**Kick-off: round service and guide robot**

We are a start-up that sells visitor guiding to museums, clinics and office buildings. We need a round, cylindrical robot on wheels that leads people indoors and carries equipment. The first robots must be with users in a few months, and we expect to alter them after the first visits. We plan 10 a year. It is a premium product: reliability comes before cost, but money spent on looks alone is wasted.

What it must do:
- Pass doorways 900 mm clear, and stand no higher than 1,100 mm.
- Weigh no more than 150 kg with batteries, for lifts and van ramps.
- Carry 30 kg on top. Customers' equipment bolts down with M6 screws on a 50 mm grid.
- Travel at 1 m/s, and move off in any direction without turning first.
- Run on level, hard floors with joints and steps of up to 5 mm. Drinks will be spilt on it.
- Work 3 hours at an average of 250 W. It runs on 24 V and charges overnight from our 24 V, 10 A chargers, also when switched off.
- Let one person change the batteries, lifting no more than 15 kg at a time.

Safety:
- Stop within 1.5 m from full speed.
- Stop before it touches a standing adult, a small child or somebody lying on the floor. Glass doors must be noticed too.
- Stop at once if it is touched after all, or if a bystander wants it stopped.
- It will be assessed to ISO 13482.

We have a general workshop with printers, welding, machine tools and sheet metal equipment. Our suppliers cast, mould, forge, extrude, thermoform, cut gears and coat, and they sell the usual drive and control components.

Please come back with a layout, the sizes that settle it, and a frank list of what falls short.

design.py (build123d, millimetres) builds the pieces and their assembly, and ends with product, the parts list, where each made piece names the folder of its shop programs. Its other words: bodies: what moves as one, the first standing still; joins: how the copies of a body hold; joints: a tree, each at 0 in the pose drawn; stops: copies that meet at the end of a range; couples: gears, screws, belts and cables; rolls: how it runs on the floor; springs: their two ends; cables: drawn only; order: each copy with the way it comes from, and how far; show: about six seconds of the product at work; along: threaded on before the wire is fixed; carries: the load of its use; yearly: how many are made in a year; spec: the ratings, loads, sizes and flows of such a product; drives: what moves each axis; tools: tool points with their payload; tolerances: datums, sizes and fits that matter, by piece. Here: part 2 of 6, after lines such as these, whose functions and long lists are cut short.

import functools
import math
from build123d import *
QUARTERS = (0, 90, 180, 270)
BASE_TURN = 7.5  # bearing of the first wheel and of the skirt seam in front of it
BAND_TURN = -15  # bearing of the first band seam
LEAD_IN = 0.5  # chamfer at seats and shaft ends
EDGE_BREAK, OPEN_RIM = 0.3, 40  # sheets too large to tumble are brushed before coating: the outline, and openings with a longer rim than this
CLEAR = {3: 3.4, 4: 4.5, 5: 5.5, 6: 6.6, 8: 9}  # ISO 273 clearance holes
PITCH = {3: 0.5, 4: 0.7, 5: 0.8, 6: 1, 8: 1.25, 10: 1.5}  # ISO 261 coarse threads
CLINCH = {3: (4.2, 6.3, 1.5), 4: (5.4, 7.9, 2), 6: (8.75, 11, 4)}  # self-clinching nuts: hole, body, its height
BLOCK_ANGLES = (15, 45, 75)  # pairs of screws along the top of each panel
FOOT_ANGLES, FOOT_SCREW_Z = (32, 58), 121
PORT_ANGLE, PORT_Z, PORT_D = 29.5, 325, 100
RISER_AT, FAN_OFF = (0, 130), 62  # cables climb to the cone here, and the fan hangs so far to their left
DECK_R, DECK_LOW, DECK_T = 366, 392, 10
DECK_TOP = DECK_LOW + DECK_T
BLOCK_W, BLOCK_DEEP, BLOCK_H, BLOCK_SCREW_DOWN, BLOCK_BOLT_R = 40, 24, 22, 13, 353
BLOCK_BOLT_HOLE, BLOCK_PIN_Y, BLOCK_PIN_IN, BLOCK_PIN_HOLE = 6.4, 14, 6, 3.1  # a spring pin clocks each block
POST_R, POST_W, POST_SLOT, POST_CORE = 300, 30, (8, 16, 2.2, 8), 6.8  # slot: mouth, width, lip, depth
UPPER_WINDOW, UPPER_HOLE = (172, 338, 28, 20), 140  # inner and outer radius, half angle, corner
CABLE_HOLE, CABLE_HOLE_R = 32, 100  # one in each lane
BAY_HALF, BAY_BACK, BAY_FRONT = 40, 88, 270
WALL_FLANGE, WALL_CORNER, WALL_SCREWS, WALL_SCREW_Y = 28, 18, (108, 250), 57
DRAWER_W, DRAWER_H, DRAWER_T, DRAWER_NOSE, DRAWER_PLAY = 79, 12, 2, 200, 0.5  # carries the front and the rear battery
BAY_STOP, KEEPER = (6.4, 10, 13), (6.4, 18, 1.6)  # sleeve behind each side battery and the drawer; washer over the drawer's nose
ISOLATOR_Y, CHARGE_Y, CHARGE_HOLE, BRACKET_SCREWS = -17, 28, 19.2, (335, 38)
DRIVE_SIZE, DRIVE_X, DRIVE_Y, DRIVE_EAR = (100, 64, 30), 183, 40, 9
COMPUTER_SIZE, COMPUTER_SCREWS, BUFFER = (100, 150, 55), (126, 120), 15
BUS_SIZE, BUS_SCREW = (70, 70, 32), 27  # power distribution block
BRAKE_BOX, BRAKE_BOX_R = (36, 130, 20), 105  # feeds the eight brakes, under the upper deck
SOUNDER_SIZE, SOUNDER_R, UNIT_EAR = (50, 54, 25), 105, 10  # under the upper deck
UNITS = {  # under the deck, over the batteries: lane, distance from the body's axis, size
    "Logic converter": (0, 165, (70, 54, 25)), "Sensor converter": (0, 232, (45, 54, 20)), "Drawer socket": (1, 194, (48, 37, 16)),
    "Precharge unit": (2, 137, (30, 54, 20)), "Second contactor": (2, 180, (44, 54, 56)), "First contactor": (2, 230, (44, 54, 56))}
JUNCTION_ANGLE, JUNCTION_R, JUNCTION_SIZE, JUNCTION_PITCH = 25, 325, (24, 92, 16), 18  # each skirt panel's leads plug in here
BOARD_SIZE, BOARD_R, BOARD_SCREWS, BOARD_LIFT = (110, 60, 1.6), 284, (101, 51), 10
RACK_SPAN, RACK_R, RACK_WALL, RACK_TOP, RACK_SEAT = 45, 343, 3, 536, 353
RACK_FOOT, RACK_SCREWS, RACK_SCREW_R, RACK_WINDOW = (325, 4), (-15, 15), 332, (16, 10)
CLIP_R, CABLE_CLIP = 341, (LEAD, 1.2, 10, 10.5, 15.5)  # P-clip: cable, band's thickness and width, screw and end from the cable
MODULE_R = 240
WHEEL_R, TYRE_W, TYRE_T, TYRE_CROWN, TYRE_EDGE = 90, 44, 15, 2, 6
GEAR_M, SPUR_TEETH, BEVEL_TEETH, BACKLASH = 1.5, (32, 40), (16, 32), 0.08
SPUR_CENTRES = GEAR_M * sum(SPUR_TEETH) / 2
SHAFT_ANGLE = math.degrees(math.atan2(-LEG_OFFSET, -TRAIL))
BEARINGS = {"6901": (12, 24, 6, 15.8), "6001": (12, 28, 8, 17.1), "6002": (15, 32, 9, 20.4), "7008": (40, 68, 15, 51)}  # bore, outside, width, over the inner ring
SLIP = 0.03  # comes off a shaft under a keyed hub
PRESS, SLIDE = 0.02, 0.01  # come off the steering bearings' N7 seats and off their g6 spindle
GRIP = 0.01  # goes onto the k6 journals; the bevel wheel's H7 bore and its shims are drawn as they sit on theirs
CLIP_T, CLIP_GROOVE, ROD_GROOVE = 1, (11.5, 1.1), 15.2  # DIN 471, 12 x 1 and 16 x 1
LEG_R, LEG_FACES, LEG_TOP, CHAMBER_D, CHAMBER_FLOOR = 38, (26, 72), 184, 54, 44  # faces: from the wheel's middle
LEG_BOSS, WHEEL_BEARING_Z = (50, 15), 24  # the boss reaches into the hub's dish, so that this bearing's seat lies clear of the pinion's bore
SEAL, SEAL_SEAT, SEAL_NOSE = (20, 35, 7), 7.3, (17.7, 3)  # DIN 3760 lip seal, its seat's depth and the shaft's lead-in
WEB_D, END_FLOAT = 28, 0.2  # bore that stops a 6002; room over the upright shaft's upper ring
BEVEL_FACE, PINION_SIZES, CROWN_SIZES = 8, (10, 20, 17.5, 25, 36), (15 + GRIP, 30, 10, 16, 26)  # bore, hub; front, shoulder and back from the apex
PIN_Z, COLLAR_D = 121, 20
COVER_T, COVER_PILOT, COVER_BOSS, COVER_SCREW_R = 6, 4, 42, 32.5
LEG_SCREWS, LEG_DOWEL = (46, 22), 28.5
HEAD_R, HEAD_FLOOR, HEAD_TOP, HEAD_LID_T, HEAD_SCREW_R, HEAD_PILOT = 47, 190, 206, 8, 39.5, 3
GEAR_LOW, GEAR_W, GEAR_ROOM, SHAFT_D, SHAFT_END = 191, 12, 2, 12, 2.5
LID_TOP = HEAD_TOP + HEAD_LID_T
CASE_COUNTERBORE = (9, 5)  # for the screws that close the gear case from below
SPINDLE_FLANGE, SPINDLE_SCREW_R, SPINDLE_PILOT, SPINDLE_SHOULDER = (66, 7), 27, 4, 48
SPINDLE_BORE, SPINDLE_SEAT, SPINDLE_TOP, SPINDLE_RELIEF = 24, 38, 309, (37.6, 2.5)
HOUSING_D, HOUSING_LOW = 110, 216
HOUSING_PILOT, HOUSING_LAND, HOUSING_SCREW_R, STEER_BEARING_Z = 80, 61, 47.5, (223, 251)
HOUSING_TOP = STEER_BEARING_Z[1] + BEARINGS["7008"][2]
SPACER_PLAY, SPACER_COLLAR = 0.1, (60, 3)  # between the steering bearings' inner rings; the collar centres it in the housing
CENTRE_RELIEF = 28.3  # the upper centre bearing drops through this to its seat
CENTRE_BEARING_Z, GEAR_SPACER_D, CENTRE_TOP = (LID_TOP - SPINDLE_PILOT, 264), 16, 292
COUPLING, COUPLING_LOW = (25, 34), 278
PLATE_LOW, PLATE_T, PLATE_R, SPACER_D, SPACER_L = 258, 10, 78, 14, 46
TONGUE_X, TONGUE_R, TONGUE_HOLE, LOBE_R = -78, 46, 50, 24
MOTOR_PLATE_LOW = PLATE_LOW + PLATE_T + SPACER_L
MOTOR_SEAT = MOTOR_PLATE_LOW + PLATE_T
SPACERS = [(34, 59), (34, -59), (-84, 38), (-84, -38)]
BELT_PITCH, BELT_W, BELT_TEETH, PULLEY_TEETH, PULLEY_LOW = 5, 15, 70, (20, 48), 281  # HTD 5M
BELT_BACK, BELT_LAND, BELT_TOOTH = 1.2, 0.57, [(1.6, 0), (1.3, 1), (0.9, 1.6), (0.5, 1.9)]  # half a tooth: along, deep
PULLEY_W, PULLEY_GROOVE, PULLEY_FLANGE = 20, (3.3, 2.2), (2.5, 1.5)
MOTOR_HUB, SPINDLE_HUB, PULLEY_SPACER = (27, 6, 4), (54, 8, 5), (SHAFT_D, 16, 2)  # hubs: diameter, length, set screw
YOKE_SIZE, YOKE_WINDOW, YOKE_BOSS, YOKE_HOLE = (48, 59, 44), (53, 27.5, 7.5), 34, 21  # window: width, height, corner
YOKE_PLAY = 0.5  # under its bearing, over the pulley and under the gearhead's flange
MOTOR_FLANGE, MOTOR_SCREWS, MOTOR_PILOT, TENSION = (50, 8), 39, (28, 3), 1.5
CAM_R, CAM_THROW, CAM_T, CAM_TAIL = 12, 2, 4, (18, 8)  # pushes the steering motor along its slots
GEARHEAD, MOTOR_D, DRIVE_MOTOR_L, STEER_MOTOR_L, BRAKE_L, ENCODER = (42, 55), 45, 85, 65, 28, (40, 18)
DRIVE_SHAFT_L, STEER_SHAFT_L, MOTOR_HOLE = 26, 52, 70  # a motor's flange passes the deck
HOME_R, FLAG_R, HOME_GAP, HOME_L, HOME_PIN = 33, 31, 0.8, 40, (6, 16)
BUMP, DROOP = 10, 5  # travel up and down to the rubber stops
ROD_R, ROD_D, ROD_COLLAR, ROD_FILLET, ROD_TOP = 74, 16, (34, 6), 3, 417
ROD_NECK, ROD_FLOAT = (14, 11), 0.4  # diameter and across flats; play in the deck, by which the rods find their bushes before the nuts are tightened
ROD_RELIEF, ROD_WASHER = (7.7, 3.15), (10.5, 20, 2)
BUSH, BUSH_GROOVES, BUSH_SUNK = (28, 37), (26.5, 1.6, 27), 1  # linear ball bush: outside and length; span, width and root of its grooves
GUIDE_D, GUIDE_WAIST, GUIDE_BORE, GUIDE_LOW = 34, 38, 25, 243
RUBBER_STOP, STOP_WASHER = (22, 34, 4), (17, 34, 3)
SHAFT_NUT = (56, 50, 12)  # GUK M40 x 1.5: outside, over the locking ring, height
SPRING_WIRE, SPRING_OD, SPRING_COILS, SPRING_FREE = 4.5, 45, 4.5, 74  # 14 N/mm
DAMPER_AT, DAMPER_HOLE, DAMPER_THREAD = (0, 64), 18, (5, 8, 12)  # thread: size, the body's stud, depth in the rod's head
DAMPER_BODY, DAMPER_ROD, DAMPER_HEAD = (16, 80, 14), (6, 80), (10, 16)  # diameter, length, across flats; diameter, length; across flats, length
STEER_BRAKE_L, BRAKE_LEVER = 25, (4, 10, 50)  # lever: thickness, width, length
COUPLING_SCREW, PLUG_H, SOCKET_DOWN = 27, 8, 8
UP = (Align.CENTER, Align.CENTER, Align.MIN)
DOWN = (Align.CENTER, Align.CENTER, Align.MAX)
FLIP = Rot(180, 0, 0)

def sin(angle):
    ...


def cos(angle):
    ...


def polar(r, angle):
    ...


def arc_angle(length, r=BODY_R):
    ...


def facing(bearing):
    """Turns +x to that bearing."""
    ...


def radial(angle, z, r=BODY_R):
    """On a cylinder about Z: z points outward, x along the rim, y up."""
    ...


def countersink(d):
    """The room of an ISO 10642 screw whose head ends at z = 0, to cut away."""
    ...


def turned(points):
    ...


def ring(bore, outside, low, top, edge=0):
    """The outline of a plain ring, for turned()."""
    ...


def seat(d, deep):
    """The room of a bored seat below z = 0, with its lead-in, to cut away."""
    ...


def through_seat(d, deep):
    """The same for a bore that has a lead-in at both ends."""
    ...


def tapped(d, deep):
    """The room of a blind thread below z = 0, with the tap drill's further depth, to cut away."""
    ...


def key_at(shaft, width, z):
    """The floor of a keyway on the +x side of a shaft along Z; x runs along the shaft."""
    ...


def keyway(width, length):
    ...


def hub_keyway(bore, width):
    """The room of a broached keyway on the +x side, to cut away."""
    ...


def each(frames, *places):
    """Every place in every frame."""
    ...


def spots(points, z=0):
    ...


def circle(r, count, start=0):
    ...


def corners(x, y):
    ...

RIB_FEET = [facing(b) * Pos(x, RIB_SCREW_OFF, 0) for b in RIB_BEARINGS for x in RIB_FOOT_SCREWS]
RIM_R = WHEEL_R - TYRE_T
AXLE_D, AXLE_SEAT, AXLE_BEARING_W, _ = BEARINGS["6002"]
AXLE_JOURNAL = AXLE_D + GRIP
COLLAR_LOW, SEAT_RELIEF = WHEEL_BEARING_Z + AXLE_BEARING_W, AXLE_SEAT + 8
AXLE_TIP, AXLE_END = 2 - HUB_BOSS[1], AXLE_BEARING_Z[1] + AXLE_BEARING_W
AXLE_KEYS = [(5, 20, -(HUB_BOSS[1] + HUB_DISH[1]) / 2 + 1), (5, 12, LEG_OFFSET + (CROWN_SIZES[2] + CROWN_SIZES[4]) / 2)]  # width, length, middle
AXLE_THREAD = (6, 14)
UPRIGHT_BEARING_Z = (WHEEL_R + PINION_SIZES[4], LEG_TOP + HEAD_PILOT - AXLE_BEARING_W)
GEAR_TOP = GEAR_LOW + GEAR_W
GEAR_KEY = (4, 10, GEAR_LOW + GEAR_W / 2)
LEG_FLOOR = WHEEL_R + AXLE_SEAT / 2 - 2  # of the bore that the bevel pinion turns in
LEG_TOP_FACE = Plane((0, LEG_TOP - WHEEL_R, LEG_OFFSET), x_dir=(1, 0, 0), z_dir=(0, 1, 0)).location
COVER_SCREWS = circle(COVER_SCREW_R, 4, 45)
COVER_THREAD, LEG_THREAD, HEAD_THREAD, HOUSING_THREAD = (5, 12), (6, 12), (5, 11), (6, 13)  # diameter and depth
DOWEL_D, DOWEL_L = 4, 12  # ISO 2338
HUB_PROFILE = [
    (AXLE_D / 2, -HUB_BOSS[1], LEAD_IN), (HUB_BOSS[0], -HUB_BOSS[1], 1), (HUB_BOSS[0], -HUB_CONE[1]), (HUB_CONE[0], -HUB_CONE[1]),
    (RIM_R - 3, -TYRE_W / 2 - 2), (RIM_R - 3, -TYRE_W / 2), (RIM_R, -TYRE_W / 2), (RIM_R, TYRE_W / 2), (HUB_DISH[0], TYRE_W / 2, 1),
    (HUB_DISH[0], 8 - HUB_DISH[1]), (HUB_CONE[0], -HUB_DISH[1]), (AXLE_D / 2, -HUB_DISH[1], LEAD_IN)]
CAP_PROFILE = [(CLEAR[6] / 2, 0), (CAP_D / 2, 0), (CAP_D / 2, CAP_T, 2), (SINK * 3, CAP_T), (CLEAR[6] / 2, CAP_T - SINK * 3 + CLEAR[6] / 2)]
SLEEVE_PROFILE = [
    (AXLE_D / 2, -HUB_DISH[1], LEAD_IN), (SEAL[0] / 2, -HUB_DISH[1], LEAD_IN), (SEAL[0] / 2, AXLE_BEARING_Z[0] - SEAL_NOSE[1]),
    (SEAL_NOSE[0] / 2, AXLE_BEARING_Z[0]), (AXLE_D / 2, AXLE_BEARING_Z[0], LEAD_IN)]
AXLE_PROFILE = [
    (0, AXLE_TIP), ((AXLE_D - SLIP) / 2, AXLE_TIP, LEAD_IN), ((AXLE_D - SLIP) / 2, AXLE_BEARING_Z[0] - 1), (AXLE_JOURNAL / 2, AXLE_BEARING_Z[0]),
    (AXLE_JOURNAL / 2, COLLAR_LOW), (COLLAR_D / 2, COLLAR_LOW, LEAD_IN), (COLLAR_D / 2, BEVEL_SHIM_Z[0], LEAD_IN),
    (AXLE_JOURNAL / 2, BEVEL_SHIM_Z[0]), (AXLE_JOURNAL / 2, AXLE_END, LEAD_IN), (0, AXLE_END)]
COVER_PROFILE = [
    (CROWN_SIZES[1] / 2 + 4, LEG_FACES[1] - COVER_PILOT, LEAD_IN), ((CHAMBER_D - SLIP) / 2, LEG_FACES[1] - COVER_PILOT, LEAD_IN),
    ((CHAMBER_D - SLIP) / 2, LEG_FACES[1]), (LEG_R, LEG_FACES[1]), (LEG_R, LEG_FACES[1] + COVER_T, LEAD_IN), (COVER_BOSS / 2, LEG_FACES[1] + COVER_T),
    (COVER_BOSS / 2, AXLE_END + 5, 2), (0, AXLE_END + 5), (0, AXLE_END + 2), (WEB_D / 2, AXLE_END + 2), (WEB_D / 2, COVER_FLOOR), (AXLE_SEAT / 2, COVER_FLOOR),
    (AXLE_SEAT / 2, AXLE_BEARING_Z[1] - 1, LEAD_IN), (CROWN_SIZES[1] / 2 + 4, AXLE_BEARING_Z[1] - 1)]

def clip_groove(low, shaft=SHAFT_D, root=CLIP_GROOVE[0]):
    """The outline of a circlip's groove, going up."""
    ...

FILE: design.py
UPRIGHT_PROFILE = [
    (0, WHEEL_R + PINION_SIZES[2]), (PINION_SIZES[0] / 2, WHEEL_R + PINION_SIZES[2], LEAD_IN), (PINION_SIZES[0] / 2, UPRIGHT_BEARING_Z[0]),
    (AXLE_JOURNAL / 2, UPRIGHT_BEARING_Z[0], LEAD_IN), (AXLE_JOURNAL / 2, UPRIGHT_BEARING_Z[0] + AXLE_BEARING_W), (COLLAR_D / 2, UPRIGHT_BEARING_Z[0] + AXLE_BEARING_W, LEAD_IN),
    (COLLAR_D / 2, UPRIGHT_BEARING_Z[1], LEAD_IN), (AXLE_JOURNAL / 2, UPRIGHT_BEARING_Z[1]), (AXLE_JOURNAL / 2, GEAR_LOW, LEAD_IN), (SHAFT_D / 2, GEAR_LOW),
    *clip_groove(GEAR_TOP), (SHAFT_D / 2, GEAR_TOP + SHAFT_END, LEAD_IN), (0, GEAR_TOP + SHAFT_END)]
RING_SPACER_PROFILE = ring(WEB_D, AXLE_SEAT - END_FLOAT, UPRIGHT_BEARING_Z[0] + AXLE_BEARING_W, UPRIGHT_BEARING_Z[1] - END_FLOAT / 2)


def make_tyre():
    half = TYRE_W / 2
    with BuildPart() as tyre:
        with BuildSketch(Plane.XZ) as section:
            with BuildLine():
                Polyline((WHEEL_R - TYRE_CROWN, half), (RIM_R, half), (RIM_R, -half), (WHEEL_R - TYRE_CROWN, -half))
                ThreePointArc((WHEEL_R - TYRE_CROWN, -half), (WHEEL_R, 0), (WHEEL_R - TYRE_CROWN, half))
            make_face()
            fillet(section.vertices().group_by(Axis.X)[-1], TYRE_EDGE)
        revolve(axis=Axis.Z)
    return tyre.part


def make_hub():
    with BuildPart() as hub:
        add(turned(HUB_PROFILE))
        add(hub_keyway(AXLE_D, 5), mode=Mode.SUBTRACT)
    return hub.part


def make_hub_cap():
    return turned(CAP_PROFILE)


def make_seal_sleeve():
    return turned(SLEEVE_PROFILE)


def make_axle():
    with BuildPart() as axle:
        add(turned(AXLE_PROFILE))
        for width, length, z in AXLE_KEYS:
            add(key_at(AXLE_D, width, z) * keyway(width, length), mode=Mode.SUBTRACT)
        add(Pos(0, 0, AXLE_TIP) * FLIP * tapped(*AXLE_THREAD), mode=Mode.SUBTRACT)
    return axle.part


def make_axle_cover():
    with BuildPart() as cover:
        add(turned(COVER_PROFILE))
        with Locations(*spots(COVER_SCREWS, LEG_FACES[1] + COVER_T)):
            Hole(CLEAR[5] / 2)
    return cover.part


def make_upright_shaft():
    with BuildPart() as shaft:
        add(turned(UPRIGHT_PROFILE))
        add(key_at(SHAFT_D, GEAR_KEY[0], GEAR_KEY[2]) * keyway(*GEAR_KEY[:2]), mode=Mode.SUBTRACT)
        with Locations(radial(0, PIN_Z, 0)):
            Cylinder(DOWEL_D / 2, COLLAR_D, mode=Mode.SUBTRACT)
    return shaft.part


def make_ring_spacer():
    """Between the upright shaft's outer rings, so that a push on the upper one takes both down the leg without loading their balls."""
    return turned(RING_SPACER_PROFILE)


def leg_outline():
    high = LEG_TOP - WHEEL_R
    with BuildSketch() as outline:
        Circle(LEG_R)
        Rectangle(2 * LEG_R, high, align=(Align.CENTER, Align.MIN))
    return outline.sketch


def make_leg():
    inner, outer = LEG_FACES
    with BuildPart() as leg:
        extrude(Pos(0, 0, inner) * leg_outline(), outer - inner)
        add(turned(ring(0, LEG_BOSS[0], LEG_BOSS[1], inner)))
        add(Pos(0, 0, outer) * seat(CHAMBER_D, outer - CHAMBER_FLOOR), mode=Mode.SUBTRACT)
        add(turned(ring(0, SEAT_RELIEF, COLLAR_LOW + LEAD_IN, outer)), mode=Mode.SUBTRACT)
        add(Pos(0, 0, COLLAR_LOW + LEAD_IN) * seat(AXLE_SEAT, AXLE_BEARING_W + LEAD_IN), mode=Mode.SUBTRACT)
        add(Pos(0, 0, LEG_BOSS[1]) * FLIP * seat(SEAL[1], SEAL_SEAT), mode=Mode.SUBTRACT)
        Cylinder(WEB_D / 2, outer, align=UP, mode=Mode.SUBTRACT)
        with Locations(*spots(COVER_SCREWS, outer)):
            add(tapped(*COVER_THREAD), mode=Mode.SUBTRACT)
        with Locations(LEG_TOP_FACE):
            add(seat(AXLE_SEAT, LEG_TOP - UPRIGHT_BEARING_Z[0]), mode=Mode.SUBTRACT)  # H7: the outer rings slide in
            Cylinder(WEB_D / 2, LEG_TOP - LEG_FLOOR, align=DOWN, mode=Mode.SUBTRACT)
            with Locations(*corners(*LEG_SCREWS)):
                add(tapped(*LEG_THREAD), mode=Mode.SUBTRACT)
            with Locations((LEG_DOWEL, 0)):
                Cylinder(DOWEL_D / 2, DOWEL_L / 2 + 2, align=DOWN, mode=Mode.SUBTRACT)
    return leg.part


# ---- Gears


def flank(teeth, backlash):
    """Radius and half angle of an involute tooth, from the end of its root fillet to its tip."""
    pitch = GEAR_M * teeth / 2
    base = pitch * cos(20)
    involute = lambda r: math.tan(a := math.acos(min(base / r, 1))) - a
    half = (math.pi * GEAR_M / 2 - backlash) / (2 * pitch) + involute(pitch)
    return [(r, math.degrees(half - involute(r))) for r in (pitch + GEAR_M * k for k in (-0.85, -0.4, 0.3, 1))]


def toothed_outline(teeth, root, side):
    """A wheel with a tooth on +x. root and side: (radius, half angle) of the fillet's foot and of the flank."""
    rising, falling = ([polar(r, way * half) for r, half in (*root, *side)] for way in (-1, 1))
    with BuildLine() as tooth:
        for edge in (rising, falling):
            ThreePointArc(*edge[:3])
            Spline(*edge[2:])
        ThreePointArc(rising[-1], (side[-1][0], 0), falling[-1])
        Line(falling[0], polar(root[0][0], 360 / teeth - root[0][1]))
    return Face(Wire([edge.rotate(Axis.Z, k * 360 / teeth) for k in range(teeth) for edge in tooth.edges()]))


def root_fillet(teeth, side):
    """Foot and middle of the fillet that the hob's tip leaves under that flank."""
    r, half = GEAR_M * (teeth / 2 - 1.25), side[0][1]
    return [(r, half + arc_angle(0.4 * GEAR_M, r)), (r + 0.12 * GEAR_M, half + arc_angle(0.13 * GEAR_M, r))]


def spur_blank(teeth):
    return [(SHAFT_D / 2, 0, LEAD_IN), (GEAR_M * (teeth / 2 + 1), 0), (GEAR_M * (teeth / 2 + 1), GEAR_W), (SHAFT_D / 2, GEAR_W, LEAD_IN)]


def spur_gear(teeth):
    side = flank(teeth, BACKLASH)
    with BuildPart() as gear:
        extrude(toothed_outline(teeth, root_fillet(teeth, side), side), GEAR_W, dir=(0, 0, 1))
        add(Pos(0, 0, GEAR_W) * through_seat(SHAFT_D, GEAR_W), mode=Mode.SUBTRACT)
        add(hub_keyway(SHAFT_D, 4), mode=Mode.SUBTRACT)
    return gear.part


def make_spur_pinion():
    return spur_gear(SPUR_TEETH[0])


def make_spur_wheel():
    return spur_gear(SPUR_TEETH[1])


def bevel_gear(teeth, mate, sizes):
    """Straight teeth that run to the apex at the origin; their form is that of the spur gear on the back cone."""
    bore, hub, front, shoulder, back = sizes
    cone, reach = math.degrees(math.atan2(teeth, mate)), GEAR_M * math.hypot(teeth, mate) / 2
    virtual, toe = teeth / cos(cone), 1 - BEVEL_FACE / reach
    heel = lambda rise: (reach * sin(cone) + rise * cos(cone), reach * cos(cone) - rise * sin(cone))
    at_height = lambda z, share: (share * reach / sin(cone) - z * cos(cone) / sin(cone), z)
    seen = lambda r, half: (shoulder * heel(r - GEAR_M * virtual / 2)[0] / heel(r - GEAR_M * virtual / 2)[1], half / cos(cone))
    side, tip = flank(virtual, BACKLASH), heel(GEAR_M - BACKLASH)
    outline = toothed_outline(teeth, [seen(*p) for p in root_fillet(virtual, side)], [seen(*p) for p in side])
    with BuildPart() as gear:
        loft([Pos(0, 0, shoulder * share) * outline.scale(share, about=(0, 0, 0)) for share in (0.3, 1.5)], ruled=True)
        add(turned([(0, front), at_height(front, toe), (tip[0] * toe, tip[1] * toe), tip, at_height(shoulder, 1), (0, shoulder)]), mode=Mode.INTERSECT)
        add(turned(ring(0, hub, shoulder, back)))
        add(Pos(0, 0, back) * through_seat(bore, back - front), mode=Mode.SUBTRACT)
    return gear.part


def make_bevel_pinion():
    with BuildPart() as pinion:
        add(bevel_gear(*BEVEL_TEETH, PINION_SIZES))
        with Locations(radial(0, PIN_Z - WHEEL_R, 0)):
            Cylinder(DOWEL_D / 2, 2 * COLLAR_D, mode=Mode.SUBTRACT)
    return pinion.part


def make_bevel_wheel():
    with BuildPart() as wheel:
        add(bevel_gear(*BEVEL_TEETH[::-1], CROWN_SIZES))
        add(hub_keyway(AXLE_D, 5), mode=Mode.SUBTRACT)
    return wheel.part


# ---- Gear head, spindle and steering housing. In the head, +x points from the steering axis to the upright shaft.

ON_LEG = Pos(SPUR_CENTRES, 0, 0) * Rot(0, 0, -SHAFT_ANGLE)
HEAD_SCREW_END = polar(HEAD_SCREW_R, 40)
HEAD_SCREWS = [(SPUR_CENTRES + HEAD_SCREW_END[0], way * HEAD_SCREW_END[1]) for way in (-1, 1)]  # from above, clear of the housing and the plates
CASE_SCREWS = [(x, way * y) for way in (-1, 1) for x, y in ((-HEAD_SCREW_END[0], HEAD_SCREW_END[1]), (SPUR_CENTRES / 2, HEAD_SCREW_R))]  # from below, under the housing
HEAD_DOWELS = [(-HEAD_SCREW_R, 0), (SPUR_CENTRES + HEAD_SCREW_R, 0)]
DOWEL_SLOT = (DOWEL_D + 1, DOWEL_D + SLIP)  # in the lid, along the line of the dowels: the first one locates it, the second only clocks it
HEAD_POCKET_R = [GEAR_M * (teeth / 2 + 1) + GEAR_ROOM for teeth in SPUR_TEETH]
SPINDLE_SCREWS = circle(SPINDLE_SCREW_R, 6, 30)
SPINDLE_D, STEER_BEARING_D, STEER_BEARING_W, _ = BEARINGS["7008"]
_, CENTRE_SEAT, CENTRE_BEARING_W, _ = BEARINGS["6001"]
STEER_SEAT, JOURNAL_R = STEER_BEARING_D - PRESS, (SPINDLE_D - SLIDE) / 2
CENTRE_SEAT_TOP = CENTRE_BEARING_Z[1] + CENTRE_BEARING_W
FLANGE_TOP = LID_TOP + SPINDLE_FLANGE[1]
RELIEF_LOW = HOUSING_TOP - 2
SPINDLE_THREAD = (SPINDLE_D, 1.5, RELIEF_LOW + SPINDLE_RELIEF[1], PULLEY_LOW)  # diameter, pitch, from, to
SPINDLE_KEY = (10, 25, (PULLEY_LOW + SPINDLE_TOP) / 2)
COUPLING_KEY = (4, 10, (COUPLING_LOW + CENTRE_TOP) / 2)
HOUSING_SCREWS = circle(HOUSING_SCREW_R, 6, 30)

SPINDLE_PROFILE = [
    (CENTRE_SEAT / 2, CENTRE_BEARING_Z[0], LEAD_IN), ((SPINDLE_D - SLIP) / 2, CENTRE_BEARING_Z[0], LEAD_IN), ((SPINDLE_D - SLIP) / 2, LID_TOP),
    (SPINDLE_FLANGE[0] / 2, LID_TOP, LEAD_IN), (SPINDLE_FLANGE[0] / 2, FLANGE_TOP, LEAD_IN), (SPINDLE_SHOULDER / 2, FLANGE_TOP),
    (SPINDLE_SHOULDER / 2, STEER_BEARING_Z[0]), (JOURNAL_R, STEER_BEARING_Z[0]), (JOURNAL_R, RELIEF_LOW), (SPINDLE_RELIEF[0] / 2, RELIEF_LOW),
    (SPINDLE_RELIEF[0] / 2, SPINDLE_THREAD[2]), (JOURNAL_R, SPINDLE_THREAD[2]), (JOURNAL_R, PULLEY_LOW, LEAD_IN), ((SPINDLE_SEAT - SLIP) / 2, PULLEY_LOW),
    ((SPINDLE_SEAT - SLIP) / 2, SPINDLE_TOP, LEAD_IN), (CENTRE_RELIEF / 2, SPINDLE_TOP, LEAD_IN), (CENTRE_RELIEF / 2, CENTRE_SEAT_TOP + 1),
    (CENTRE_SEAT / 2, CENTRE_SEAT_TOP), (CENTRE_SEAT / 2, CENTRE_BEARING_Z[1]),
    (SPINDLE_BORE / 2, CENTRE_BEARING_Z[1]), (SPINDLE_BORE / 2, CENTRE_BEARING_Z[0] + CENTRE_BEARING_W), (CENTRE_SEAT / 2, CENTRE_BEARING_Z[0] + CENTRE_BEARING_W)]
CENTRE_CLIPS = (GEAR_LOW - CLIP_GROOVE[1], CENTRE_SEAT_TOP)
CENTRE_JOURNAL = SHAFT_D + GRIP
CENTRE_PROFILE = [
    (0, GEAR_LOW - SHAFT_END), (SHAFT_D / 2, GEAR_LOW - SHAFT_END, LEAD_IN), *clip_groove(CENTRE_CLIPS[0]),
    (SHAFT_D / 2, CENTRE_BEARING_Z[0]), (CENTRE_JOURNAL / 2, CENTRE_BEARING_Z[0] + LEAD_IN), (CENTRE_JOURNAL / 2, CENTRE_SEAT_TOP - LEAD_IN),
    *clip_groove(CENTRE_CLIPS[1]), (SHAFT_D / 2, CENTRE_TOP, LEAD_IN), (0, CENTRE_TOP)]
HOUSING_PROFILE = [
    (STEER_BEARING_D / 2 + 1, HOUSING_LOW, LEAD_IN), (HOUSING_D / 2, HOUSING_LOW, 2), (HOUSING_D / 2, PLATE_LOW, LEAD_IN), ((HOUSING_PILOT - SLIP) / 2, PLATE_LOW),
    ((HOUSING_PILOT - SLIP) / 2, HOUSING_TOP, LEAD_IN), (STEER_SEAT / 2, HOUSING_TOP, LEAD_IN), (STEER_SEAT / 2, STEER_BEARING_Z[1]),
    (HOUSING_LAND / 2, STEER_BEARING_Z[1]), (HOUSING_LAND / 2, STEER_BEARING_Z[0] + STEER_BEARING_W), (STEER_SEAT / 2, STEER_BEARING_Z[0] + STEER_BEARING_W),
    (STEER_SEAT / 2, STEER_BEARING_Z[0]), (STEER_BEARING_D / 2 + 1, STEER_BEARING_Z[0] - 1)]
LAND = (STEER_BEARING_Z[0] + STEER_BEARING_W, STEER_BEARING_Z[1])
LAND_COLLAR = [(sum(LAND) + side * SPACER_COLLAR[1]) / 2 for side in (-1, 1)]
STEER_SPACER_PROFILE = [
    ((SPINDLE_D + SPACER_PLAY) / 2, LAND[0], LEAD_IN), (SPINDLE_SHOULDER / 2, LAND[0]), (SPINDLE_SHOULDER / 2, LAND_COLLAR[0]),
    *[(SPACER_COLLAR[0] / 2, z, LEAD_IN) for z in LAND_COLLAR], (SPINDLE_SHOULDER / 2, LAND_COLLAR[1]), (SPINDLE_SHOULDER / 2, LAND[1]),
    ((SPINDLE_D + SPACER_PLAY) / 2, LAND[1], LEAD_IN)]


def head_outline():
    with BuildSketch() as outline:
        with Locations((SPUR_CENTRES / 2, 0)):
            SlotCenterToCenter(SPUR_CENTRES, 2 * HEAD_R)
    return outline.sketch


def head_pocket():
    with BuildSketch() as pocket:
        for x, r in zip((0, SPUR_CENTRES), HEAD_POCKET_R):
            with Locations((x, 0)):
                Circle(r)
    return pocket.sketch


def make_gear_head():
    with BuildPart() as head:
        extrude(Pos(0, 0, LEG_TOP) * head_outline(), HEAD_TOP - LEG_TOP)
        extrude(Pos(0, 0, HEAD_FLOOR) * head_pocket(), HEAD_TOP - HEAD_FLOOR, mode=Mode.SUBTRACT)
        with Locations((0, 0, HEAD_FLOOR)):
            Cylinder(SPINDLE_BORE / 2, HEAD_PILOT, align=DOWN, mode=Mode.SUBTRACT)  # room for the centre shaft's circlip
        add(Pos(SPUR_CENTRES, 0, LEG_TOP) * FLIP * seat(AXLE_SEAT, HEAD_PILOT + END_FLOAT), mode=Mode.SUBTRACT)
        with Locations(ON_LEG * Pos(0, 0, HEAD_FLOOR)):
            Hole(WEB_D / 2)
            with Locations(*corners(*LEG_SCREWS)):
                add(countersink(6), mode=Mode.SUBTRACT)
            with Locations((LEG_DOWEL, 0)):
                Hole(DOWEL_D / 2)
        with Locations(*spots(HEAD_SCREWS, HEAD_TOP)):
            add(tapped(*HEAD_THREAD), mode=Mode.SUBTRACT)
        with Locations(*each(spots(CASE_SCREWS, LEG_TOP), FLIP)):
            CounterBoreHole(CLEAR[5] / 2, CASE_COUNTERBORE[0] / 2, CASE_COUNTERBORE[1])
        with Locations(*spots(HEAD_DOWELS, HEAD_TOP)):
            Cylinder(DOWEL_D / 2, DOWEL_L / 2 + 2, align=DOWN, mode=Mode.SUBTRACT)
    return head.part


def make_head_lid():
    with BuildPart() as lid:
        extrude(Pos(0, 0, HEAD_TOP) * head_outline(), HEAD_LID_T)
        add(Pos(0, 0, LID_TOP) * seat(SPINDLE_D, SPINDLE_PILOT + END_FLOAT), mode=Mode.SUBTRACT)  # its floor shuts in the lower centre bearing's sliding ring
        Cylinder(SPINDLE_BORE / 2, LID_TOP, align=UP, mode=Mode.SUBTRACT)
        with Locations(*spots(HEAD_SCREWS, LID_TOP), *each([Rot(0, 0, -SHAFT_ANGLE)], *each(spots(SPINDLE_SCREWS, HEAD_TOP), FLIP))):
            add(countersink(5), mode=Mode.SUBTRACT)
        with Locations(*spots(CASE_SCREWS, LID_TOP)):
            Hole(5 / 2)  # M5
        with Locations((*HEAD_DOWELS[0], LID_TOP)):
            Hole(DOWEL_D / 2)
        with BuildSketch(Plane.XY.offset(HEAD_TOP)):
            with Locations(HEAD_DOWELS[1]):
                SlotOverall(*DOWEL_SLOT)
        extrude(amount=HEAD_LID_T, mode=Mode.SUBTRACT)
    return lid.part


def make_spindle():
    with BuildPart() as spindle:
        add(turned(SPINDLE_PROFILE))
        add(key_at(SPINDLE_SEAT, SPINDLE_KEY[0], SPINDLE_KEY[2]) * keyway(*SPINDLE_KEY[:2]), mode=Mode.SUBTRACT)
        with Locations(*spots(SPINDLE_SCREWS, LID_TOP)):
            Cylinder(5 / 2, SPINDLE_FLANGE[1], align=UP, mode=Mode.SUBTRACT)  # M5
    return spindle.part


def make_centre_shaft():
    with BuildPart() as shaft:
        add(turned(CENTRE_PROFILE))
        for width, length, z in (GEAR_KEY, COUPLING_KEY):
            add(key_at(SHAFT_D, width, z) * keyway(width, length), mode=Mode.SUBTRACT)
    return shaft.part


def make_steering_housing():
    with BuildPart() as housing:
        add(turned(HOUSING_PROFILE))
        with Locations(*spots(HOUSING_SCREWS, PLATE_LOW)):
            add(tapped(*HOUSING_THREAD), mode=Mode.SUBTRACT)
    return housing.part


def make_steering_spacer():
    """Faced to the measured length of its housing's land, so that the nut clamps the sliding inner rings and the matched pair keeps its light preload."""
    return turned(STEER_SPACER_PROFILE)


# ---- Belt stage

PULLEY_R = [teeth * BELT_PITCH / (2 * math.pi) for teeth in PULLEY_TEETH]
PULLEY_TOP = PULLEY_LOW + PULLEY_W
MOTOR_SET_SCREW, SPINDLE_SET_SCREW = (radial(0, PULLEY_TOP + hub[1] / 2, 0) for hub in (MOTOR_HUB, SPINDLE_HUB))
HUB_TOP = PULLEY_TOP + SPINDLE_HUB[1]


def belt_centres():
    """The distance between the pulleys at which the belt is taut."""
    centres, step = MODULE_R / 2, PULLEY_R[1] - PULLEY_R[0]
    for _ in range(20):
        lean = math.asin(step / centres)
        centres = (BELT_PITCH * BELT_TEETH - math.pi * sum(PULLEY_R) - 2 * lean * step) / (2 * math.cos(lean))
    return centres


STEER_X = -belt_centres()
BELT_LEAN = math.degrees(math.asin((PULLEY_R[0] - PULLEY_R[1]) / STEER_X))


def belt_point(along, out):
    """That far round the belt from the large pulley's +x side, and out from the pitch line."""
    side, along = math.copysign(1, along), abs(along)
    wrap, run = PULLEY_R[1] * math.radians(90 + BELT_LEAN), -STEER_X * cos(BELT_LEAN)
    if along < wrap:
        x, y = polar(PULLEY_R[1] + out, arc_angle(along, PULLEY_R[1]))
    elif along < wrap + run:
        x, y, _ = Vector(PULLEY_R[1] + out, along - wrap).rotate(Axis.Z, 90 + BELT_LEAN)
    else:
        x, y, _ = Vector(STEER_X, 0) + Vector(polar(PULLEY_R[0] + out, 90 + BELT_LEAN + arc_angle(along - wrap - run, PULLEY_R[0])))
    return x, side * y


def make_belt():
    tooth = [(-along, deep) for along, deep in BELT_TOOTH] + BELT_TOOTH[::-1]
    inside = [belt_point((k + 0.5 - BELT_TEETH / 2) * BELT_PITCH + along, -BELT_LAND - deep) for k in range(BELT_TEETH) for along, deep in tooth]
    with BuildPart() as belt:
        extrude(Pos(0, 0, -BELT_W / 2) * two_circles(PULLEY_R[1] + BELT_BACK, STEER_X, PULLEY_R[0] + BELT_BACK), BELT_W, dir=(0, 0, 1))
        extrude(Face(Wire.make_polygon(inside)), BELT_W, both=True, mode=Mode.SUBTRACT)
    return belt.part


def pulley(teeth, bore, key, hub, set_screw, flange_z):
    """The small pulley has its flange above and the large one below, so that the belt drops straight over it."""
    tip, (wide, deep), (across, long, screw) = teeth * BELT_PITCH / (2 * math.pi) - BELT_LAND, PULLEY_GROOVE, hub
    with BuildPart() as wheel:
        with BuildSketch(Plane.XY.offset(PULLEY_LOW)):
            Circle(tip)
            with PolarLocations(tip, teeth, 180 / teeth):
                SlotOverall(2 * deep, wide, mode=Mode.SUBTRACT)
        extrude(amount=PULLEY_W)
        with Locations((0, 0, flange_z)):
            Cylinder(tip + PULLEY_FLANGE[0], PULLEY_FLANGE[1], align=UP)
        add(turned(ring(0, across, PULLEY_TOP, PULLEY_TOP + long)))
        add(Pos(0, 0, PULLEY_TOP + long) * through_seat(bore, PULLEY_W + long), mode=Mode.SUBTRACT)
        add(hub_keyway(bore, key), mode=Mode.SUBTRACT)
        with Locations(set_screw):
            Cylinder(screw / 2, across, align=UP, mode=Mode.SUBTRACT)  # tapped
    return wheel.part


def make_motor_pulley():
    return pulley(PULLEY_TEETH[0], SHAFT_D, 4, MOTOR_HUB, MOTOR_SET_SCREW, PULLEY_TOP - PULLEY_FLANGE[1])


def make_spindle_pulley():
    with BuildPart() as wheel:
        add(pulley(PULLEY_TEETH[1], SPINDLE_SEAT, SPINDLE_KEY[0], SPINDLE_HUB, SPINDLE_SET_SCREW, PULLEY_LOW))
        with Locations((0, FLAG_R, PULLEY_TOP)):
            Hole(HOME_PIN[0] / 2, HOME_PIN[1] - SPINDLE_HUB[1])
    return wheel.part


_, YOKE_SEAT, YOKE_BEARING_W, _ = BEARINGS["6901"]
YOKE_LOW, YOKE_TOP, YOKE_BEARING_Z = MOTOR_PLATE_LOW - YOKE_SIZE[2], MOTOR_SEAT - YOKE_PLAY, PULLEY_LOW - PULLEY_SPACER[2] - YOKE_BEARING_W
WINDOW_TOP = PULLEY_TOP + MOTOR_HUB[1] + YOKE_PLAY
WINDOW_LOW = WINDOW_TOP - YOKE_WINDOW[1]
MOTOR_CORNERS = corners(MOTOR_SCREWS, MOTOR_SCREWS)


def yoke_outline():
    with BuildSketch() as outline:
        RectangleRounded(*YOKE_SIZE[:2], 3)
    return outline.sketch


def yoke_window():
    with BuildSketch(Plane.YZ) as window:
        with Locations((0, (WINDOW_LOW + WINDOW_TOP) / 2)):
            RectangleRounded(*YOKE_WINDOW)
    return window.sketch


def make_pulley_yoke():
    """Sits on the steering gearhead's pilot, slides with it, and carries the shaft's end just under the pulley; pilot and seat are bored in line.
    Of the belt's 390 N at peak torque, its bearing takes 280 N and the gearhead 110 N."""
    with BuildPart() as yoke:
        extrude(Pos(0, 0, YOKE_LOW) * yoke_outline(), YOKE_SIZE[2])
        add(turned(ring(0, YOKE_BOSS, MOTOR_PLATE_LOW, YOKE_TOP)))
        extrude(yoke_window(), YOKE_SIZE[0], both=True, mode=Mode.SUBTRACT)
        add(Pos(0, 0, YOKE_TOP) * seat(MOTOR_PILOT[0], YOKE_TOP - WINDOW_LOW), mode=Mode.SUBTRACT)
        add(Pos(0, 0, WINDOW_LOW) * seat(YOKE_SEAT, WINDOW_LOW - YOKE_BEARING_Z + YOKE_PLAY), mode=Mode.SUBTRACT)
        Cylinder(YOKE_HOLE / 2, WINDOW_LOW, align=UP, mode=Mode.SUBTRACT)
        with Locations(*spots(MOTOR_CORNERS, MOTOR_PLATE_LOW)):
            Hole(4 / 2, MOTOR_PLATE_LOW - PULLEY_TOP)  # M4
    return yoke.part


# ---- Module plates and suspension

RODS = circle(ROD_R, 3)
ROD_SHOULDER = DECK_LOW - ROD_COLLAR[1]
GUIDE_TOP, BUSH_SEAT = ROD_SHOULDER - RUBBER_STOP[2] - BUMP, BUSH[1] + BUSH_SUNK
STOP_WASHER_TOP = GUIDE_LOW - DROOP - RUBBER_STOP[2]
ROD_CLIP = STOP_WASHER_TOP - STOP_WASHER[2] - CLIP_GROOVE[1]
ROD_END, NECK_TOP = ROD_CLIP - 2, DECK_TOP - 1
ROD_THREAD = (10, PITCH[10], NECK_TOP + ROD_RELIEF[1], ROD_TOP)
ROD_PROFILE = [
    (0, ROD_END), (ROD_D / 2, ROD_END, 1), *clip_groove(ROD_CLIP, ROD_D, ROD_GROOVE), (ROD_D / 2, ROD_SHOULDER), (ROD_COLLAR[0] / 2, ROD_SHOULDER, LEAD_IN),
    (ROD_COLLAR[0] / 2, DECK_LOW, LEAD_IN), (ROD_NECK[0] / 2, DECK_LOW), (ROD_NECK[0] / 2, NECK_TOP, LEAD_IN), (ROD_RELIEF[0] / 2, NECK_TOP),
    (ROD_RELIEF[0] / 2, ROD_THREAD[2]), (5, ROD_THREAD[2]), (5, ROD_TOP, 1), (0, ROD_TOP)]
SPIGOT_R, BUSH_SEAT_R = (GUIDE_D - SLIP) / 2, (BUSH[0] + SLIP) / 2

GUIDE_PROFILE = [
    (BUSH_SEAT_R, GUIDE_LOW, LEAD_IN), (SPIGOT_R, GUIDE_LOW, LEAD_IN), (SPIGOT_R, PLATE_LOW + PLATE_T), (GUIDE_WAIST / 2, PLATE_LOW + PLATE_T),
    (GUIDE_WAIST / 2, MOTOR_PLATE_LOW), (SPIGOT_R, MOTOR_PLATE_LOW), (SPIGOT_R, GUIDE_TOP, LEAD_IN), (BUSH_SEAT_R, GUIDE_TOP, LEAD_IN),
    (BUSH_SEAT_R, GUIDE_TOP - BUSH_SEAT), (GUIDE_BORE / 2, GUIDE_TOP - BUSH_SEAT), (GUIDE_BORE / 2, GUIDE_LOW + BUSH_SEAT), (BUSH_SEAT_R, GUIDE_LOW + BUSH_SEAT)]
CAM_X = STEER_X + MOTOR_FLANGE[0] / 2 + CAM_R
SPACER_PROFILE = ring(0, SPACER_D, 0, SPACER_L, LEAD_IN)
SPACER_THREAD = (6, 13)
YOKE_BOLTS, YOKE_BOLT_HOLE = [(STEER_X + x, y) for x, y in MOTOR_CORNERS], CLEAR[4] + 2 * TENSION
STEER_SLOT = (YOKE_BOSS + 2 * TENSION + 0.2, YOKE_BOSS + 0.2)


def two_circles(r, x, end):
    """A circle at the origin and a smaller one at x on its -x side, joined by their tangents."""
    angle = 90 + math.degrees(math.asin((end - r) / x))
    (ax, ay), (bx, by) = polar(r, angle), polar(end, angle)
    with BuildSketch() as outline:
        with BuildLine():
            ThreePointArc((ax, -ay), (r, 0), (ax, ay))
            Line((ax, ay), (x + bx, by))
            ThreePointArc((x + bx, by), (x - end, 0), (x + bx, -by))
            Line((x + bx, -by), (ax, -ay))
        make_face()
    return outline.sketch


def plate_outline():
    with BuildSketch() as outline:
        add(two_circles(PLATE_R, TONGUE_X, TONGUE_R))
        with Locations(*RODS):
            Circle(LOBE_R)
        fillet(outline.vertices().filter_by(lambda v: any(abs(math.dist((v.X, v.Y), rod) - LOBE_R) < 0.01 for rod in RODS) and Vector(v).length < ROD_R + LOBE_R / 2), PLATE_T)
    return outline.sketch


def guided_plate(top):
    with BuildPart() as plate:
        extrude(Pos(0, 0, top) * plate_outline(), PLATE_T, dir=(0, 0, -1))
        with Locations(*spots(RODS, top)):
            add(through_seat(GUIDE_D, PLATE_T), mode=Mode.SUBTRACT)
        with Locations(*spots(SPACERS, top)):
            Hole(CLEAR[6] / 2)
    return plate.part


def make_module_plate():
    top = PLATE_LOW + PLATE_T
    with BuildPart() as plate:
        add(guided_plate(top))
        add(Pos(0, 0, top) * through_seat(HOUSING_PILOT, PLATE_T), mode=Mode.SUBTRACT)
        with Locations(*spots(HOUSING_SCREWS, top)):
            Hole(CLEAR[6] / 2)
        with Locations((STEER_X, 0, top)):
            Hole(TONGUE_HOLE / 2)
        with Locations((*DAMPER_AT, top)):
            Hole(DAMPER_THREAD[0] / 2)  # M5
    return plate.part


def make_motor_plate():
    with BuildPart() as plate:
        add(guided_plate(MOTOR_SEAT))
        add(Pos(0, 0, MOTOR_SEAT) * through_seat(MOTOR_PILOT[0], PLATE_T), mode=Mode.SUBTRACT)
        with BuildSketch(Plane.XY.offset(MOTOR_SEAT)):  # the steering motor slides here to tension the belt
            with Locations((STEER_X, 0)):
                SlotOverall(*STEER_SLOT)
        extrude(amount=-PLATE_T, mode=Mode.SUBTRACT)
        with Locations(*spots(MOTOR_CORNERS, MOTOR_SEAT)):
            Hole(4 / 2)  # M4
        with Locations(*spots(YOKE_BOLTS, MOTOR_SEAT)):
            Hole(YOKE_BOLT_HOLE / 2)
        with Locations((*DAMPER_AT, MOTOR_SEAT)):
            Hole(DAMPER_HOLE / 2)
        with Locations((0, -HOME_R, MOTOR_SEAT)):
            Hole(8 / 2)  # M8 x 1
        with Locations((CAM_X, 0, MOTOR_SEAT)):
            Hole(5 / 2)  # M5
    return plate.part


def make_plate_post():
    with BuildPart() as post:
        add(turned(SPACER_PROFILE))
        with Locations(FLIP, Pos(0, 0, SPACER_L)):
            add(tapped(*SPACER_THREAD), mode=Mode.SUBTRACT)
    return post.part


def cam_outline():
    with BuildSketch() as outline:
        with Locations((0, CAM_THROW)):
            Circle(CAM_R)
        with Locations((CAM_TAIL[0] / 2, 0)):
            SlotCenterToCenter(*CAM_TAIL)
        Circle(CLEAR[5] / 2, mode=Mode.SUBTRACT)
    return outline.sketch


def make_tension_cam():
    """Turned by its tail until the belt is taut, then clamped by its screw; the motor's screws are tightened last."""
    with BuildPart() as cam:
        extrude(cam_outline(), CAM_T, dir=(0, 0, 1))
    return cam.part


def make_guide_sleeve():
    """Holds two ball bushes 90 apart; its spigots locate the two plates to each other, and the posts' screws clamp its waist."""
    return turned(GUIDE_PROFILE)


def neck_outline(play=0):
    with BuildSketch() as outline:
        Circle((ROD_NECK[0] + play) / 2)
        Rectangle(2 * ROD_NECK[0], ROD_NECK[1] + play, mode=Mode.INTERSECT)
    return outline.sketch


def make_guide_rod():
    """The flats of its neck sit in the deck and hold it while its lock nut is turned."""
    with BuildPart() as rod:
        add(turned(ROD_PROFILE))
        fillet(rod.edges().filter_by(GeomType.CIRCLE).filter_by_position(Axis.Z, ROD_SHOULDER - 0.1, ROD_SHOULDER + 0.1).sort_by(SortBy.RADIUS)[0], ROD_FILLET)
        with Locations(*[(0, side * (ROD_NECK[1] + ROD_D) / 2, DECK_LOW) for side in (-1, 1)]):
            Box(ROD_COLLAR[0], ROD_D, DECK_T, align=UP, mode=Mode.SUBTRACT)
    return rod.part


def make_spring():
    """The room that the coil takes as fitted"""
    return turned(ring(SPRING_OD - 2 * SPRING_WIRE, SPRING_OD, 0, DECK_LOW - MOTOR_SEAT))


# ---- Bought parts of the module. Motors stand on z = 0 with the shaft downward.


def make_gearhead():
    with BuildPart() as gearhead:
        with BuildSketch():
            RectangleRounded(MOTOR_FLANGE[0], MOTOR_FLANGE[0], 4)
            with Locations(*MOTOR_CORNERS):
                Circle(CLEAR[4] / 2, mode=Mode.SUBTRACT)
        extrude(amount=MOTOR_FLANGE[1])
        Cylinder(GEARHEAD[0] / 2, GEARHEAD[1], align=UP)
        add(turned([(0, 0), (0, -MOTOR_PILOT[1]), ((MOTOR_PILOT[0] - SLIP) / 2, -MOTOR_PILOT[1], LEAD_IN), ((MOTOR_PILOT[0] - SLIP) / 2, 0)]))
        Cylinder(SHAFT_D / 2 + 0.05, 2 * SHAFT_D, mode=Mode.SUBTRACT)
    return gearhead.part


def make_output_shaft(length, key, bare=0):
    """So much of its end is bare, for a bearing."""
    with BuildPart() as shaft:
        add(turned(ring(0, SHAFT_D, -length, SHAFT_D, LEAD_IN)))
        add(key_at(SHAFT_D, 4, bare + 1 + key / 2 - length) * keyway(4, key))
    return shaft.part


def make_motor_case(length):
    """A motor or a brake, with its socket on the +x side."""
    with BuildPart() as case:
        add(turned(ring(0, MOTOR_D, 0, length, 1)))
        with Locations((MOTOR_D / 2 + 1, 0, length - SOCKET_DOWN)):
            Box(10, 14, 12)
    return case.part


def make_brake(length):
    """With its hand release: an upright lever that latches when it is pulled out."""
    thick, wide, long = BRAKE_LEVER
    with BuildPart() as brake:
        add(make_motor_case(length))
        with Locations((-MOTOR_D / 2, 0, wide)):
            Box(2 * thick, wide, wide)
        with BuildSketch(Plane.YZ.offset(-MOTOR_D / 2 - thick / 2)):
            with Locations((0, (wide + long) / 2)):
                SlotOverall(long, wide, rotation=90)
        extrude(amount=-thick)
    return brake.part


def make_damper_body():
    """Stands on z = 0, with its stud below and spanner flats at the top."""
    (d, length, flats), (size, stud, _) = DAMPER_BODY, DAMPER_THREAD
    with BuildPart() as body:
        add(turned([(0, -stud), (size / 2, -stud, LEAD_IN), (size / 2, 0), (d / 2, 0, LEAD_IN), (d / 2, length, LEAD_IN), (0, length)]))
        with Locations(*[(0, side * (flats + d) / 2, length) for side in (-1, 1)]):
            Box(d, d, stud, align=DOWN, mode=Mode.SUBTRACT)
        with Locations((0, 0, length)):
            Hole(DAMPER_ROD[0] / 2 + 0.05, length - d)
    return body.part


def make_damper_rod():
    """Hangs from z = 0."""
    (d, length), (flats, head), (size, _, deep) = DAMPER_ROD, DAMPER_HEAD, DAMPER_THREAD
    with BuildPart() as rod:
        with BuildSketch():
            RegularPolygon(flats / 2, 6, major_radius=False)
        extrude(amount=-head)
        Cylinder(d / 2, length, align=DOWN)
        Hole(size / 2, deep)
    return rod.part


def make_encoder():
    with BuildPart() as encoder:
        add(turned([(0, 0), (ENCODER[0] / 2, 0), (ENCODER[0] / 2, ENCODER[1], 2), (0, ENCODER[1])]))
        with Locations((0, 0, ENCODER[1])):
            Cylinder(5, PLUG_H, align=UP)  # M8 socket
    return encoder.part


def make_coupling():
    outside, length = COUPLING
    with BuildPart() as coupling:
        add(turned(ring(SHAFT_D, outside, 0, length, LEAD_IN)))
        for z in (length / 2 - 2, length / 2 + 1):  # the flexing middle
            add(turned(ring(outside - 4, outside, z, z + 1)), mode=Mode.SUBTRACT)
        add(hub_keyway(SHAFT_D, 4), mode=Mode.SUBTRACT)
        with Locations(radial(0, COUPLING_SCREW, 0)):
            Cylinder(4 / 2, outside, align=UP, mode=Mode.SUBTRACT)  # M4
    return coupling.part


def make_home_switch():
    return turned([(0, 0), (4, 0, LEAD_IN), (4, HOME_L - 6), (3, HOME_L - 6), (3, HOME_L), (0, HOME_L)])


def make_shaft_nut():
    """Four slots for a hook spanner, and a nylon locking ring on top."""
    outside, collar, high = SHAFT_NUT
    body = [(SPINDLE_D / 2, 0, LEAD_IN), (collar / 2, 0), (outside / 2, 2), (outside / 2, high - 3)]
    with BuildPart() as nut:
        add(turned([*body, (collar / 2, high - 3), (collar / 2, high, 1), (SPINDLE_D / 2, high, LEAD_IN)]))
        with PolarLocations(outside / 2, 4):
            Box(5, 7, 2 * high, mode=Mode.SUBTRACT)
    return nut.part


def make_spring_pin(d, length, wall, taper, slot):
    """ISO 8752, as it sits; it runs down from z = 0, with its slot toward -y."""
    with BuildPart() as pin:
        with Locations((0, 0, -length / 2)):
            Cylinder(d / 2, length)
            chamfer(pin.edges().filter_by(GeomType.CIRCLE), taper, 0.5 * wall)
            Cylinder(d / 2 - wall, length, mode=Mode.SUBTRACT)
        with Locations((0, -d / 2, -length / 2)):
            Box(slot, d, length, mode=Mode.SUBTRACT)
    return pin.part


def make_inner_ring(size):
    bore, _, wide, over = BEARINGS[size]
    return turned([(bore / 2, 0, LEAD_IN), (over / 2, 0), (over / 2, wide), (bore / 2, wide, LEAD_IN)])


def make_outer_ring(size):
    """With balls and seals, which lie 0.3 below the faces."""
    _, outside, wide, over = BEARINGS[size]
    inner, land = over / 2 + 0.05, (outside + over) / 4
    return turned([(inner, 0.3), (land, 0.3), (land, 0), (outside / 2, 0, LEAD_IN), (outside / 2, wide, LEAD_IN), (land, wide), (land, wide - 0.3), (inner, wide - 0.3)])


def make_lip_seal():
    shaft, outside, wide = SEAL
    r = shaft / 2
    case = [(r + 1.5, 0), (outside / 2, 0, LEAD_IN), (outside / 2, wide, LEAD_IN), (outside / 2 - 2, wide), (outside / 2 - 2, 2)]
    lip = [(r + 2.5, 2), (r + 2.5, wide - 0.5), (r + 1.5, wide - 0.5), (r, wide - 2), (r + 1.5, 2)]
    return turned(case + lip)


def make_guide_bush():
    """A closed linear ball bush."""
    (outside, length), (span, wide, root) = BUSH, BUSH_GROOVES
    with BuildPart() as bush:
        add(turned(ring(ROD_D + 0.04, outside, 0, length, LEAD_IN)))
        for low in ((length - span) / 2, (length + span) / 2 - wide):
            add(turned(ring(root, 2 * outside, low, low + wide)), mode=Mode.SUBTRACT)
    return bush.part


def make_circlip(groove=CLIP_GROOVE[0]):
    r = groove / 2
    with BuildPart() as clip:
        with BuildSketch():
            with Locations((-0.3, 0)):
                Circle(1.25 * r)
            with Locations(polar(r + 1.6, 20), polar(r + 1.6, -20)):
                Circle(1.7)
                Circle(0.85, mode=Mode.SUBTRACT)
            Circle(r, mode=Mode.SUBTRACT)
            Rectangle(2 * r, 1.6, align=(Align.MIN, Align.CENTER), mode=Mode.SUBTRACT)
        extrude(amount=CLIP_T)
    return clip.part


# ---- Frame. The decks and the tray have their +x in the first lane.

LANES = [facing(BASE_TURN + 45 + q) for q in QUARTERS]
MODULES = [facing(BASE_TURN + q) * Pos(MODULE_R, 0, 0) for q in QUARTERS]
SKIRT_PANELS = [facing(BASE_TURN + q) for q in QUARTERS]
BAND_PANELS = [facing(BAND_TURN + q) for q in QUARTERS]
SKIRT_BLOCKS = each(SKIRT_PANELS, *[Rot(0, 0, a) for a in BLOCK_ANGLES])
BAND_BLOCKS = each(BAND_PANELS, *[Rot(0, 0, a) for a in BLOCK_ANGLES])
FOOT_BLOCKS = each(SKIRT_PANELS, *[Rot(0, 0, a) for a in FOOT_ANGLES])
RACKS = each(BAND_PANELS, Rot(0, 0, RACK_SPAN / 2), Rot(0, 0, 90 - RACK_SPAN / 2))
QUADRANTS = each(BAND_PANELS, Rot(0, 0, 45))
BOARDS = each(QUADRANTS, Pos(BOARD_R, 0, 0) * Rot(0, 0, -90))
DRIVES = each(LANES, *spots([(DRIVE_X, -DRIVE_Y), (DRIVE_X, DRIVE_Y)]))
JUNCTIONS = each(LANES, Rot(0, 0, JUNCTION_ANGLE) * Pos(JUNCTION_R, 0, 0))
BRACKET = SKIRT_PANELS[3] * Rot(0, 0, PORT_ANGLE)

BLOCK_BOLT, BLOCK_PIN = Pos(BLOCK_BOLT_R, 0, 0), Pos(BLOCK_BOLT_R, BLOCK_PIN_Y, 0)
POST_SPOTS = each(LANES, Pos(POST_R, 0, 0))
ROD_SPOTS = each(MODULES, *spots(RODS))
DAMPER_SPOTS = each(MODULES, Pos(*DAMPER_AT))
MOTOR_SPOTS = each(MODULES, *spots([(0, 0), (STEER_X, 0)]))
CABLE_SPOTS = each(LANES, Pos(CABLE_HOLE_R, 0, 0))
WALL_SPOTS = each(LANES, *spots([(x, side * WALL_SCREW_Y) for side in (-1, 1) for x in WALL_SCREWS]))
RACK_FEET = [polar(RACK_SCREW_R, a) for a in RACK_SCREWS]
RACK_SPOTS = each(RACKS, *spots(RACK_FEET))
BOARD_SPOTS = each(BOARDS, *spots(corners(*BOARD_SCREWS)))
DRIVE_FEET = [(side * (DRIVE_SIZE[0] + DRIVE_EAR) / 2, 0) for side in (-1, 1)]
DRIVE_SPOTS = each(DRIVES, *spots(DRIVE_FEET))
COMPUTER_SPOTS = each(LANES[:1], *spots(corners(*COMPUTER_SCREWS)))
BUS_FEET = [(side * BUS_SCREW, side * BUS_SCREW) for side in (-1, 1)]
BUS_SPOTS = each(LANES[:1], *spots(BUS_FEET))
JUNCTION_FEET = [(0, side * (JUNCTION_SIZE[1] / 2 - 5)) for side in (-1, 1)]
JUNCTION_SPOTS = each(JUNCTIONS, *spots(JUNCTION_FEET))
JUNCTION_SOCKETS = [(0, (k - 1.5) * JUNCTION_PITCH) for k in range(4)]
BRACKET_FEET = [(BRACKET_SCREWS[0], side * BRACKET_SCREWS[1]) for side in (-1, 1)]
BRACKET_SPOTS = each([BRACKET], *spots(BRACKET_FEET))
CLIPS = each(SKIRT_PANELS[:3], Pos(CLIP_R, 0, 0))
CLIP_SPOTS = each(CLIPS, Pos(CABLE_CLIP[3], 0, 0))
BRAKE_BOX_AT = LANES[0] * Pos(BRAKE_BOX_R, 0, 0)
BRAKE_BOX_FEET = [(0, side * (BRAKE_BOX[1] / 2 - 6)) for side in (-1, 1)]
BRAKE_BOX_SPOTS = each([BRAKE_BOX_AT], *spots(BRAKE_BOX_FEET))
SOUNDER_AT = LANES[2] * Pos(SOUNDER_R, 0, 0)
UNIT_AT = {name: LANES[lane] * Pos(x, 0, 0) for name, (lane, x, _) in UNITS.items()}
SIDE_LANES, REAR_LANE, FRONT_LANE = LANES[::2], LANES[1], LANES[3]
STOP_SPOTS = each(SIDE_LANES, Pos(BAY_BACK - BAY_STOP[1] / 2, 0, 0)) + [FRONT_LANE * Pos(DRAWER_NOSE, 0, 0)]


def unit_feet(size):
    return [(0, side * (size[1] + UNIT_EAR) / 2) for side in (-1, 1)]


SOUNDER_SPOTS = each([SOUNDER_AT], *spots(unit_feet(SOUNDER_SIZE)))
UNIT_SPOTS = [spot for name, (_, _, size) in UNITS.items() for spot in each([UNIT_AT[name]], *spots(unit_feet(size)))]


def in_deck(places):
    """Those places as (x, y) of a deck."""
    return [tuple((LANES[0].inverse() * place).position)[:2] for place in places]


DECK_CUTS = {MOTOR_HOLE: in_deck(MOTOR_SPOTS), CABLE_HOLE: in_deck(CABLE_SPOTS), CLEAR[8]: in_deck(POST_SPOTS)}
DECK_DRILLED = {CLEAR[6]: in_deck(WALL_SPOTS), CLEAR[5]: in_deck(DAMPER_SPOTS), BLOCK_PIN_HOLE: in_deck(each(SKIRT_BLOCKS, BLOCK_PIN))}
DECK_THREADS = {
    6: in_deck(each(SKIRT_BLOCKS, BLOCK_BOLT)),
    4: in_deck(RACK_SPOTS + DRIVE_SPOTS + COMPUTER_SPOTS + BUS_SPOTS + JUNCTION_SPOTS + BRACKET_SPOTS + CLIP_SPOTS + UNIT_SPOTS),
    3: in_deck(BOARD_SPOTS)}
UPPER_CUTS = {UPPER_HOLE: [(0, 0)], CABLE_HOLE: in_deck(spots([RISER_AT])), CLEAR[8]: in_deck(POST_SPOTS), CLEAR[6]: in_deck(RIB_FEET)}
UPPER_DRILLED = {BLOCK_PIN_HOLE: in_deck(each(BAND_BLOCKS, BLOCK_PIN))}
UPPER_THREADS = {6: in_deck(each(BAND_BLOCKS, BLOCK_BOLT)), 4: in_deck(SOUNDER_SPOTS + BRAKE_BOX_SPOTS)}
FLOOR_CUTS = {  # the large ones let a driver up to the posts
    BLOCK_BOLT_HOLE: in_deck(each(FOOT_BLOCKS, BLOCK_BOLT)), BLOCK_PIN_HOLE: in_deck(each(FOOT_BLOCKS, BLOCK_PIN)), 2 * CLEAR[8]: in_deck(POST_SPOTS[:3]),
    CLINCH[6][0]: in_deck(STOP_SPOTS)}


def holes(sizes):
    """Circles from {diameter: places}, to cut away."""
    with BuildSketch() as circles:
        for d, places in sizes.items():
            with Locations(*places):
                Circle(d / 2)
    return circles.sketch


def deck_blank():
    with BuildSketch() as blank:
        Circle(DECK_R)
        add(holes(DECK_CUTS), mode=Mode.SUBTRACT)
        with Locations(*each([LANES[0].inverse()], *ROD_SPOTS)):
            add(neck_outline(ROD_FLOAT), mode=Mode.SUBTRACT)
    return blank.sketch


def make_deck():
    with BuildPart() as deck:
        extrude(deck_blank(), DECK_T)
        chamfer(deck.edges().filter_by(GeomType.CIRCLE).sort_by(SortBy.RADIUS)[-2:], EDGE_BREAK)
        extrude(holes(DECK_DRILLED | DECK_THREADS), DECK_T, mode=Mode.SUBTRACT)
    return deck.part
